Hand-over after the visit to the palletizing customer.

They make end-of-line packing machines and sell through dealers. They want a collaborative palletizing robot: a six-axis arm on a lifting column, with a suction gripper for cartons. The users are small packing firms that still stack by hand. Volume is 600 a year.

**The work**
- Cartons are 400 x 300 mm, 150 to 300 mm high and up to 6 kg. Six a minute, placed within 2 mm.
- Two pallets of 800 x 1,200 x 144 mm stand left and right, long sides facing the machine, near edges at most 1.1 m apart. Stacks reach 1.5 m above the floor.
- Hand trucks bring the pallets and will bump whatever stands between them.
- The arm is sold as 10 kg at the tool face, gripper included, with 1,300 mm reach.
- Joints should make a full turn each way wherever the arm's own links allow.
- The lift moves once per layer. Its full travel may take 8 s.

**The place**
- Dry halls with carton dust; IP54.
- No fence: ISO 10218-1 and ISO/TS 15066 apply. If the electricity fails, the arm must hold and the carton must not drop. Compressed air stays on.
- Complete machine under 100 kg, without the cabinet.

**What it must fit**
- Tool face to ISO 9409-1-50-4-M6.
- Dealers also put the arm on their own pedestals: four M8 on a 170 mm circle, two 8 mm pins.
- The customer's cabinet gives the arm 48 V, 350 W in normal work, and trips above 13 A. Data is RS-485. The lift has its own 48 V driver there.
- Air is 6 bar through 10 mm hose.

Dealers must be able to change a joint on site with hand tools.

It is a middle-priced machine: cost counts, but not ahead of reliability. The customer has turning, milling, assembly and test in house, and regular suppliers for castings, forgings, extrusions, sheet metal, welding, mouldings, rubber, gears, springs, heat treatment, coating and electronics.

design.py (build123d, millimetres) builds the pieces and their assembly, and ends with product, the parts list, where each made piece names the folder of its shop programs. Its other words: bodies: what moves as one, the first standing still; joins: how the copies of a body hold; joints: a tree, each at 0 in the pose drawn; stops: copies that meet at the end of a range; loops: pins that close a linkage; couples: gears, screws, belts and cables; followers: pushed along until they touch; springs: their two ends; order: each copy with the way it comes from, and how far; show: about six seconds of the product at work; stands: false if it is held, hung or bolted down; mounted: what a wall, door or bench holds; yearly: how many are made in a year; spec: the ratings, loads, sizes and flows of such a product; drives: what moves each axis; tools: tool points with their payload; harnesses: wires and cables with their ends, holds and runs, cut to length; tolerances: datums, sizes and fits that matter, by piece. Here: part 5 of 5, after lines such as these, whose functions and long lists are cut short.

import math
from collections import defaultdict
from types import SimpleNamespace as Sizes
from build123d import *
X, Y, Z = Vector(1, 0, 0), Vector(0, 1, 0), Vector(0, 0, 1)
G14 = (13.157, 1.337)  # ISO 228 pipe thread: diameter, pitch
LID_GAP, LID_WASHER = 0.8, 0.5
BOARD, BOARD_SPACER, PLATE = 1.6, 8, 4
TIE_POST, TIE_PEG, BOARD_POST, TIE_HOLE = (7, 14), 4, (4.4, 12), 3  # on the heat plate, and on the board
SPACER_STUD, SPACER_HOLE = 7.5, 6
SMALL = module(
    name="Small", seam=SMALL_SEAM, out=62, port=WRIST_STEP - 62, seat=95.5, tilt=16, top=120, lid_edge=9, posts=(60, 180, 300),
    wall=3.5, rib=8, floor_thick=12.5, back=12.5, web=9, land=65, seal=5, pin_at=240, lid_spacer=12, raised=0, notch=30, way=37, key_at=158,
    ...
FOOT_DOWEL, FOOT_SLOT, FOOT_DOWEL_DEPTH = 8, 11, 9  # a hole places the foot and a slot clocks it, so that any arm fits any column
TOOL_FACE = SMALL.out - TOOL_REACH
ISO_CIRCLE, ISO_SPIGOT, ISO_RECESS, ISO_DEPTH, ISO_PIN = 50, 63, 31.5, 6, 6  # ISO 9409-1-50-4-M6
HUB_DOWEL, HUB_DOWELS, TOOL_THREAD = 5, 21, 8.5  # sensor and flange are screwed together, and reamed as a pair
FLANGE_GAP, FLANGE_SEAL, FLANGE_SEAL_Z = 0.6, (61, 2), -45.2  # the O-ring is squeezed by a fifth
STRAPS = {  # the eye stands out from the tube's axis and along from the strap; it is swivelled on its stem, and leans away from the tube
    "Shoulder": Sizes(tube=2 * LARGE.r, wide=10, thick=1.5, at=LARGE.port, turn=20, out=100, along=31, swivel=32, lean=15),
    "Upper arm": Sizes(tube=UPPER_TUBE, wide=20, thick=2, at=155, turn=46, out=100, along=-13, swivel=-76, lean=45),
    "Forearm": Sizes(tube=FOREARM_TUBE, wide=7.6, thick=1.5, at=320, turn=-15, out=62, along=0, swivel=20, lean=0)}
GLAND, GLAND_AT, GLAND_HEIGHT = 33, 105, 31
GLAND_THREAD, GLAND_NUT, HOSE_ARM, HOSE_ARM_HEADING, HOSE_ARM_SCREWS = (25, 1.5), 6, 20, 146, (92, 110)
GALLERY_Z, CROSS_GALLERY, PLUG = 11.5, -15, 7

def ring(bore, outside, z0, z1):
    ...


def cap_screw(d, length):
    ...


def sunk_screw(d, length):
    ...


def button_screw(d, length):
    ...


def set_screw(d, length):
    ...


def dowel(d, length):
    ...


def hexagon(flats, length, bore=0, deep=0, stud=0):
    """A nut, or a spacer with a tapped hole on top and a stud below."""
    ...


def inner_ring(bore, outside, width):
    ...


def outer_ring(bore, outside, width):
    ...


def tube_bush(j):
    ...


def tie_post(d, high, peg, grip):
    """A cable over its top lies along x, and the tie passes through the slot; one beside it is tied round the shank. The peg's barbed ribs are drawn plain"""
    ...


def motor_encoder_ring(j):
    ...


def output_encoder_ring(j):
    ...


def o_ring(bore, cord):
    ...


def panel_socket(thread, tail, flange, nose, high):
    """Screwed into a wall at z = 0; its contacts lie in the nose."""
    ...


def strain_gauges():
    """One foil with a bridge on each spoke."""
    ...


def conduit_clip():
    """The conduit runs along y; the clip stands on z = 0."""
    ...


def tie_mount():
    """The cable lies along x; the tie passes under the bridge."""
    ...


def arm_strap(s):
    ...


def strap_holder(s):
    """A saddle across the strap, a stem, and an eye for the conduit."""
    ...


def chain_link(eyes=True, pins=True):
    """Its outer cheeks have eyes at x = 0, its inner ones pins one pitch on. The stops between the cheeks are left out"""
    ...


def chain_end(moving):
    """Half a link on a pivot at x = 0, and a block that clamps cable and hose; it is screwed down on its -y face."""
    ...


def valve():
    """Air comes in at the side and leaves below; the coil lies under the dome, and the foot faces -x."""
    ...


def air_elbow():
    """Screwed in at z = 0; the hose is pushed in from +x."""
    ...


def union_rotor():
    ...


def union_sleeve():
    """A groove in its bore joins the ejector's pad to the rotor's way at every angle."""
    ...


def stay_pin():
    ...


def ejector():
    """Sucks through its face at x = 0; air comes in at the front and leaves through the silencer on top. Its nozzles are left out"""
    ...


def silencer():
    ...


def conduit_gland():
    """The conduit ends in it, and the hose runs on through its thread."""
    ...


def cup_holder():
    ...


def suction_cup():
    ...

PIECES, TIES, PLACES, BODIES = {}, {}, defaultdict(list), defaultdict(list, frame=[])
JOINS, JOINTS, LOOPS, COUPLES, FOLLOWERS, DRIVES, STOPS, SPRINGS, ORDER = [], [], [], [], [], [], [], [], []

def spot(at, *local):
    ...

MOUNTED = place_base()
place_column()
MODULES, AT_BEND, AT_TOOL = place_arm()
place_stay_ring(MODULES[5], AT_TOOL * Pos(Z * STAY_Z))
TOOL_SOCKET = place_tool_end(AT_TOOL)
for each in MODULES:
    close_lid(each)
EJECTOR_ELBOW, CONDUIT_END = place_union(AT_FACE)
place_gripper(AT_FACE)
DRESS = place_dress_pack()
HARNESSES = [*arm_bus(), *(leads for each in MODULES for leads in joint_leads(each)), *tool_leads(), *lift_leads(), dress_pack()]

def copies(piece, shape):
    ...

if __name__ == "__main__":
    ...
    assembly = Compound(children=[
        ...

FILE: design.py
        *copies("Small cable bush", tube_bush(SMALL)),  # Small cable bush
        *copies("Small motor encoder ring", motor_encoder_ring(SMALL)),  # Small motor encoder ring
        *copies("Small output encoder ring", output_encoder_ring(SMALL)),  # Small output encoder ring
        *copies("Bearing 6701 inner ring", inner_ring(SMALL.tube, SMALL.tube_bearing, PLATE)),  # Bearing 6701 inner ring
        *copies("Bearing 6701 outer ring", outer_ring(SMALL.tube, SMALL.tube_bearing, PLATE)),  # Bearing 6701 outer ring
        *copies("Spacer M3x12", hexagon(5.5, 12, 3, SPACER_HOLE, SPACER_STUD)),  # Spacer M3x12
        *copies("Foot dowel", dowel(FOOT_DOWEL, 16)),  # Foot dowel
        *copies("Base socket", panel_socket(16, 10, 20, 12, 12)),  # Base socket
        *copies("Tie mount", tie_mount()),  # Tie mount
        *copies("Tie post", tie_post(*TIE_POST, TIE_PEG, PLATE)),  # Tie post
        *copies("Board tie post", tie_post(*BOARD_POST, TIE_HOLE, BOARD)),  # Board tie post
        *copies("Strain gauge foil", strain_gauges()),  # Strain gauge foil
        *copies("Hub dowel", dowel(HUB_DOWEL, 12)),  # Hub dowel
        *copies("Flange seal", o_ring(*FLANGE_SEAL)),  # Flange seal
        *copies("Tool socket", panel_socket(8, 7, 11, 8, 10)),  # Tool socket
        *copies("Sealing washer", ring(3.2, 7, 0, LID_WASHER)),  # Sealing washer
        *copies("Tool dowel", dowel(ISO_PIN, 12)),  # Tool dowel
        *copies("Main plug", set_screw(G14[0], PLUG)),  # Main plug
        *copies("Cup holder", cup_holder()),  # Cup holder
        *copies("Suction cup", suction_cup()),  # Suction cup
        *copies("Ejector", ejector()),  # Ejector
        *copies("Conduit clip", conduit_clip()),  # Conduit clip
        *copies("Air valve", valve()),  # Air valve
        *copies("Union rotor", union_rotor()),  # Union rotor
        *copies("Union sleeve", union_sleeve()),  # Union sleeve
        *copies("Stay pin", stay_pin()),  # Stay pin
        *copies("Silencer", silencer()),  # Silencer
        *copies("Air elbow", air_elbow()),  # Air elbow
        *copies("Conduit gland", conduit_gland()),  # Conduit gland
        *copies("Gland nut", hexagon(GLAND - 1, GLAND_NUT, GLAND_THREAD[0], GLAND_NUT)),  # Gland nut
        *copies("Carrier link", chain_link()),  # Carrier link
        *copies("Carrier fixed end", chain_end(False)),  # Carrier fixed end
        *copies("Carrier moving end", chain_end(True)),  # Carrier moving end
        *copies("Shoulder strap", arm_strap(STRAPS["Shoulder"])),  # Shoulder strap
        *copies("Shoulder conduit holder", strap_holder(STRAPS["Shoulder"])),  # Shoulder conduit holder
        *copies("Upper arm strap", arm_strap(STRAPS["Upper arm"])),  # Upper arm strap
        *copies("Upper arm conduit holder", strap_holder(STRAPS["Upper arm"])),  # Upper arm conduit holder
        *copies("Forearm strap", arm_strap(STRAPS["Forearm"])),  # Forearm strap
        *copies("Forearm conduit holder", strap_holder(STRAPS["Forearm"])),  # Forearm conduit holder
        *copies("Cap screw M4x12", cap_screw(4, 12)),  # Cap screw M4x12
        *copies("Button screw M6x12", button_screw(6, 12)),  # Button screw M6x12
        *copies("Button screw M4x8", button_screw(4, 8)),  # Button screw M4x8
        *copies("Cap screw M6x20", cap_screw(6, 20)),  # Cap screw M6x20
        *copies("Cap screw M6x30", cap_screw(6, 30)),  # Cap screw M6x30
        *copies("Cap screw M5x20", cap_screw(5, 20)),  # Cap screw M5x20
        *copies("Cap screw M8x55", cap_screw(8, 55)),  # Cap screw M8x55
        *copies("Cap screw M5x35", cap_screw(5, 35)),  # Cap screw M5x35
        *copies("Cap screw M5x30", cap_screw(5, 30)),  # Cap screw M5x30
        *copies("Cap screw M4x30", cap_screw(4, 30)),  # Cap screw M4x30
        *copies("Cap screw M4x25", cap_screw(4, 25)),  # Cap screw M4x25
        *copies("Cap screw M3x25", cap_screw(3, 25)),  # Cap screw M3x25
        *copies("Cap screw M3x20", cap_screw(3, 20)),  # Cap screw M3x20
        *copies("Cap screw M8x35", cap_screw(8, 35)),  # Cap screw M8x35
        *copies("Cap screw M5x16", cap_screw(5, 16)),  # Cap screw M5x16
        *copies("Sunk screw M4x10", sunk_screw(4, 10)),  # Sunk screw M4x10
        *copies("Button screw M3x6", button_screw(3, 6)),  # Button screw M3x6

        *copies("Cap screw M4x16", cap_screw(4, 16)),  # Cap screw M4x16
        *copies("Cap screw M5x12", cap_screw(5, 12)),  # Cap screw M5x12
        *copies("Cap screw M4x35", cap_screw(4, 35)),  # Cap screw M4x35
        *copies("Cap screw M6x35", cap_screw(6, 35)),  # Cap screw M6x35
        *copies("Button screw M8x16", button_screw(8, 16)),  # Button screw M8x16
    ])

product = {
    "name": "Collaborative palletizing arm on a lift column",
    "yearly": 600,
    "pieces": PIECES,
    "bodies": dict(BODIES),
    "joins": JOINS,
    "joints": JOINTS,
    "stops": STOPS,
    "loops": LOOPS,
    "couples": COUPLES,
    "followers": FOLLOWERS,
    "springs": SPRINGS,
    "drives": DRIVES,
    "tools": [{"on": "Tool flange-1", "at": spot(AT_TOOL, Z * TOOL_FACE), "payload_kg": 10}],
    # 48 V, 7 A typical and 13 A at most, from the cabinet's protected low-voltage supply, whose 0 V is earthed and which trips above that.
    # The controller plans every move within 615 W: under full load it lowers the speed.
    # The bus runs from the base socket from drive board to drive board, with the twisted RS-485 pair beside it: 1.5 mm2 and 13 A contacts to the elbow,
    # AWG18 behind the elbow board's 8 A fuse to the wrists, and AWG26 behind the 1 A fuse of J5 on the last wrist to the tool board.
    # Each drive board makes 12 V (gate drivers), 5 V (both encoder heads) and 3.3 V (controller), feeds its motor on J3 (17, 12 or 4 A),
    # and its brake solenoid on J4 from 48 V behind a 1 A fuse. It reads each phase's current through a shunt and an amplifier; polymer capacitors take the bridges' ripple.
    # The tool board reads the strain gauges on J3 and gives 12 V, 0.3 A to the tool socket on J2, which this gripper leaves free: it needs only air.
    # Each of the socket's two outputs can sink that current from a coil, and is off while the controller starts.
    # Lift socket: motor phases 48 V 11 A, brake 24 V 0.5 A, multi-turn absolute encoder 5 V and home sensor 24 V, from the lift driver in the cabinet.
    # 24 V for the air valve (0.04 A) and the top sensor (0.02 A) come with the arm's cable.
    # The cabinet's stop button gives a category 1 stop (IEC 60204-1): the drives slow the arm and the lift, and at rest, or after 0.5 s at the latest,
    # a two-channel timer relay cuts 48 V and the brake supply, so that all seven brakes close. Only a fault lets the pins into running stars.
    "harnesses": HARNESSES,
    "tolerances": {"together": [["Gear case", "Outer tube"], ["Middle deck", "Middle tube"], ["Nut plate", "Inner tube"], ["Top plate", "Inner tube"],
                                ["Force sensor", "Tool flange"]]},
    "order": ORDER,
    "show": [
        {"move": {"elbow": -14, "wrist 1": -14}, "seconds": 0.6},
        {"move": {"base": 60, "shoulder": 20, "elbow": -45, "wrist 1": -25, "wrist 2": 15, "lift": 80}, "seconds": 2},
        {"move": {"base": 163, "shoulder": 2, "elbow": -82, "wrist 1": -80, "wrist 2": 0, "wrist 3": 107, "lift": 20}, "seconds": 1.8},
        {"move": {"shoulder": -24, "elbow": -74, "wrist 1": -98, "lift": 0}, "seconds": 1},
        {"move": {"shoulder": 15, "elbow": -82, "wrist 1": -67}, "seconds": 0.7},
        {"move": {"base": 0, "shoulder": 0, "elbow": 0, "wrist 1": 0, "wrist 3": 0}, "seconds": 1.8}],
    "stands": False,
    "mounted": MOUNTED,
    # The arm weighs 33.5 kg; column (22), base, shield and guides (24) and gripper (2) are estimates.
    "spec": {"grams": 81500, "volts": 48, "watts": 350, "ip": 54, "mates": [["Tool flange-1", "PCD 50"], ["Foot-1", "PCD 170"]]},
}
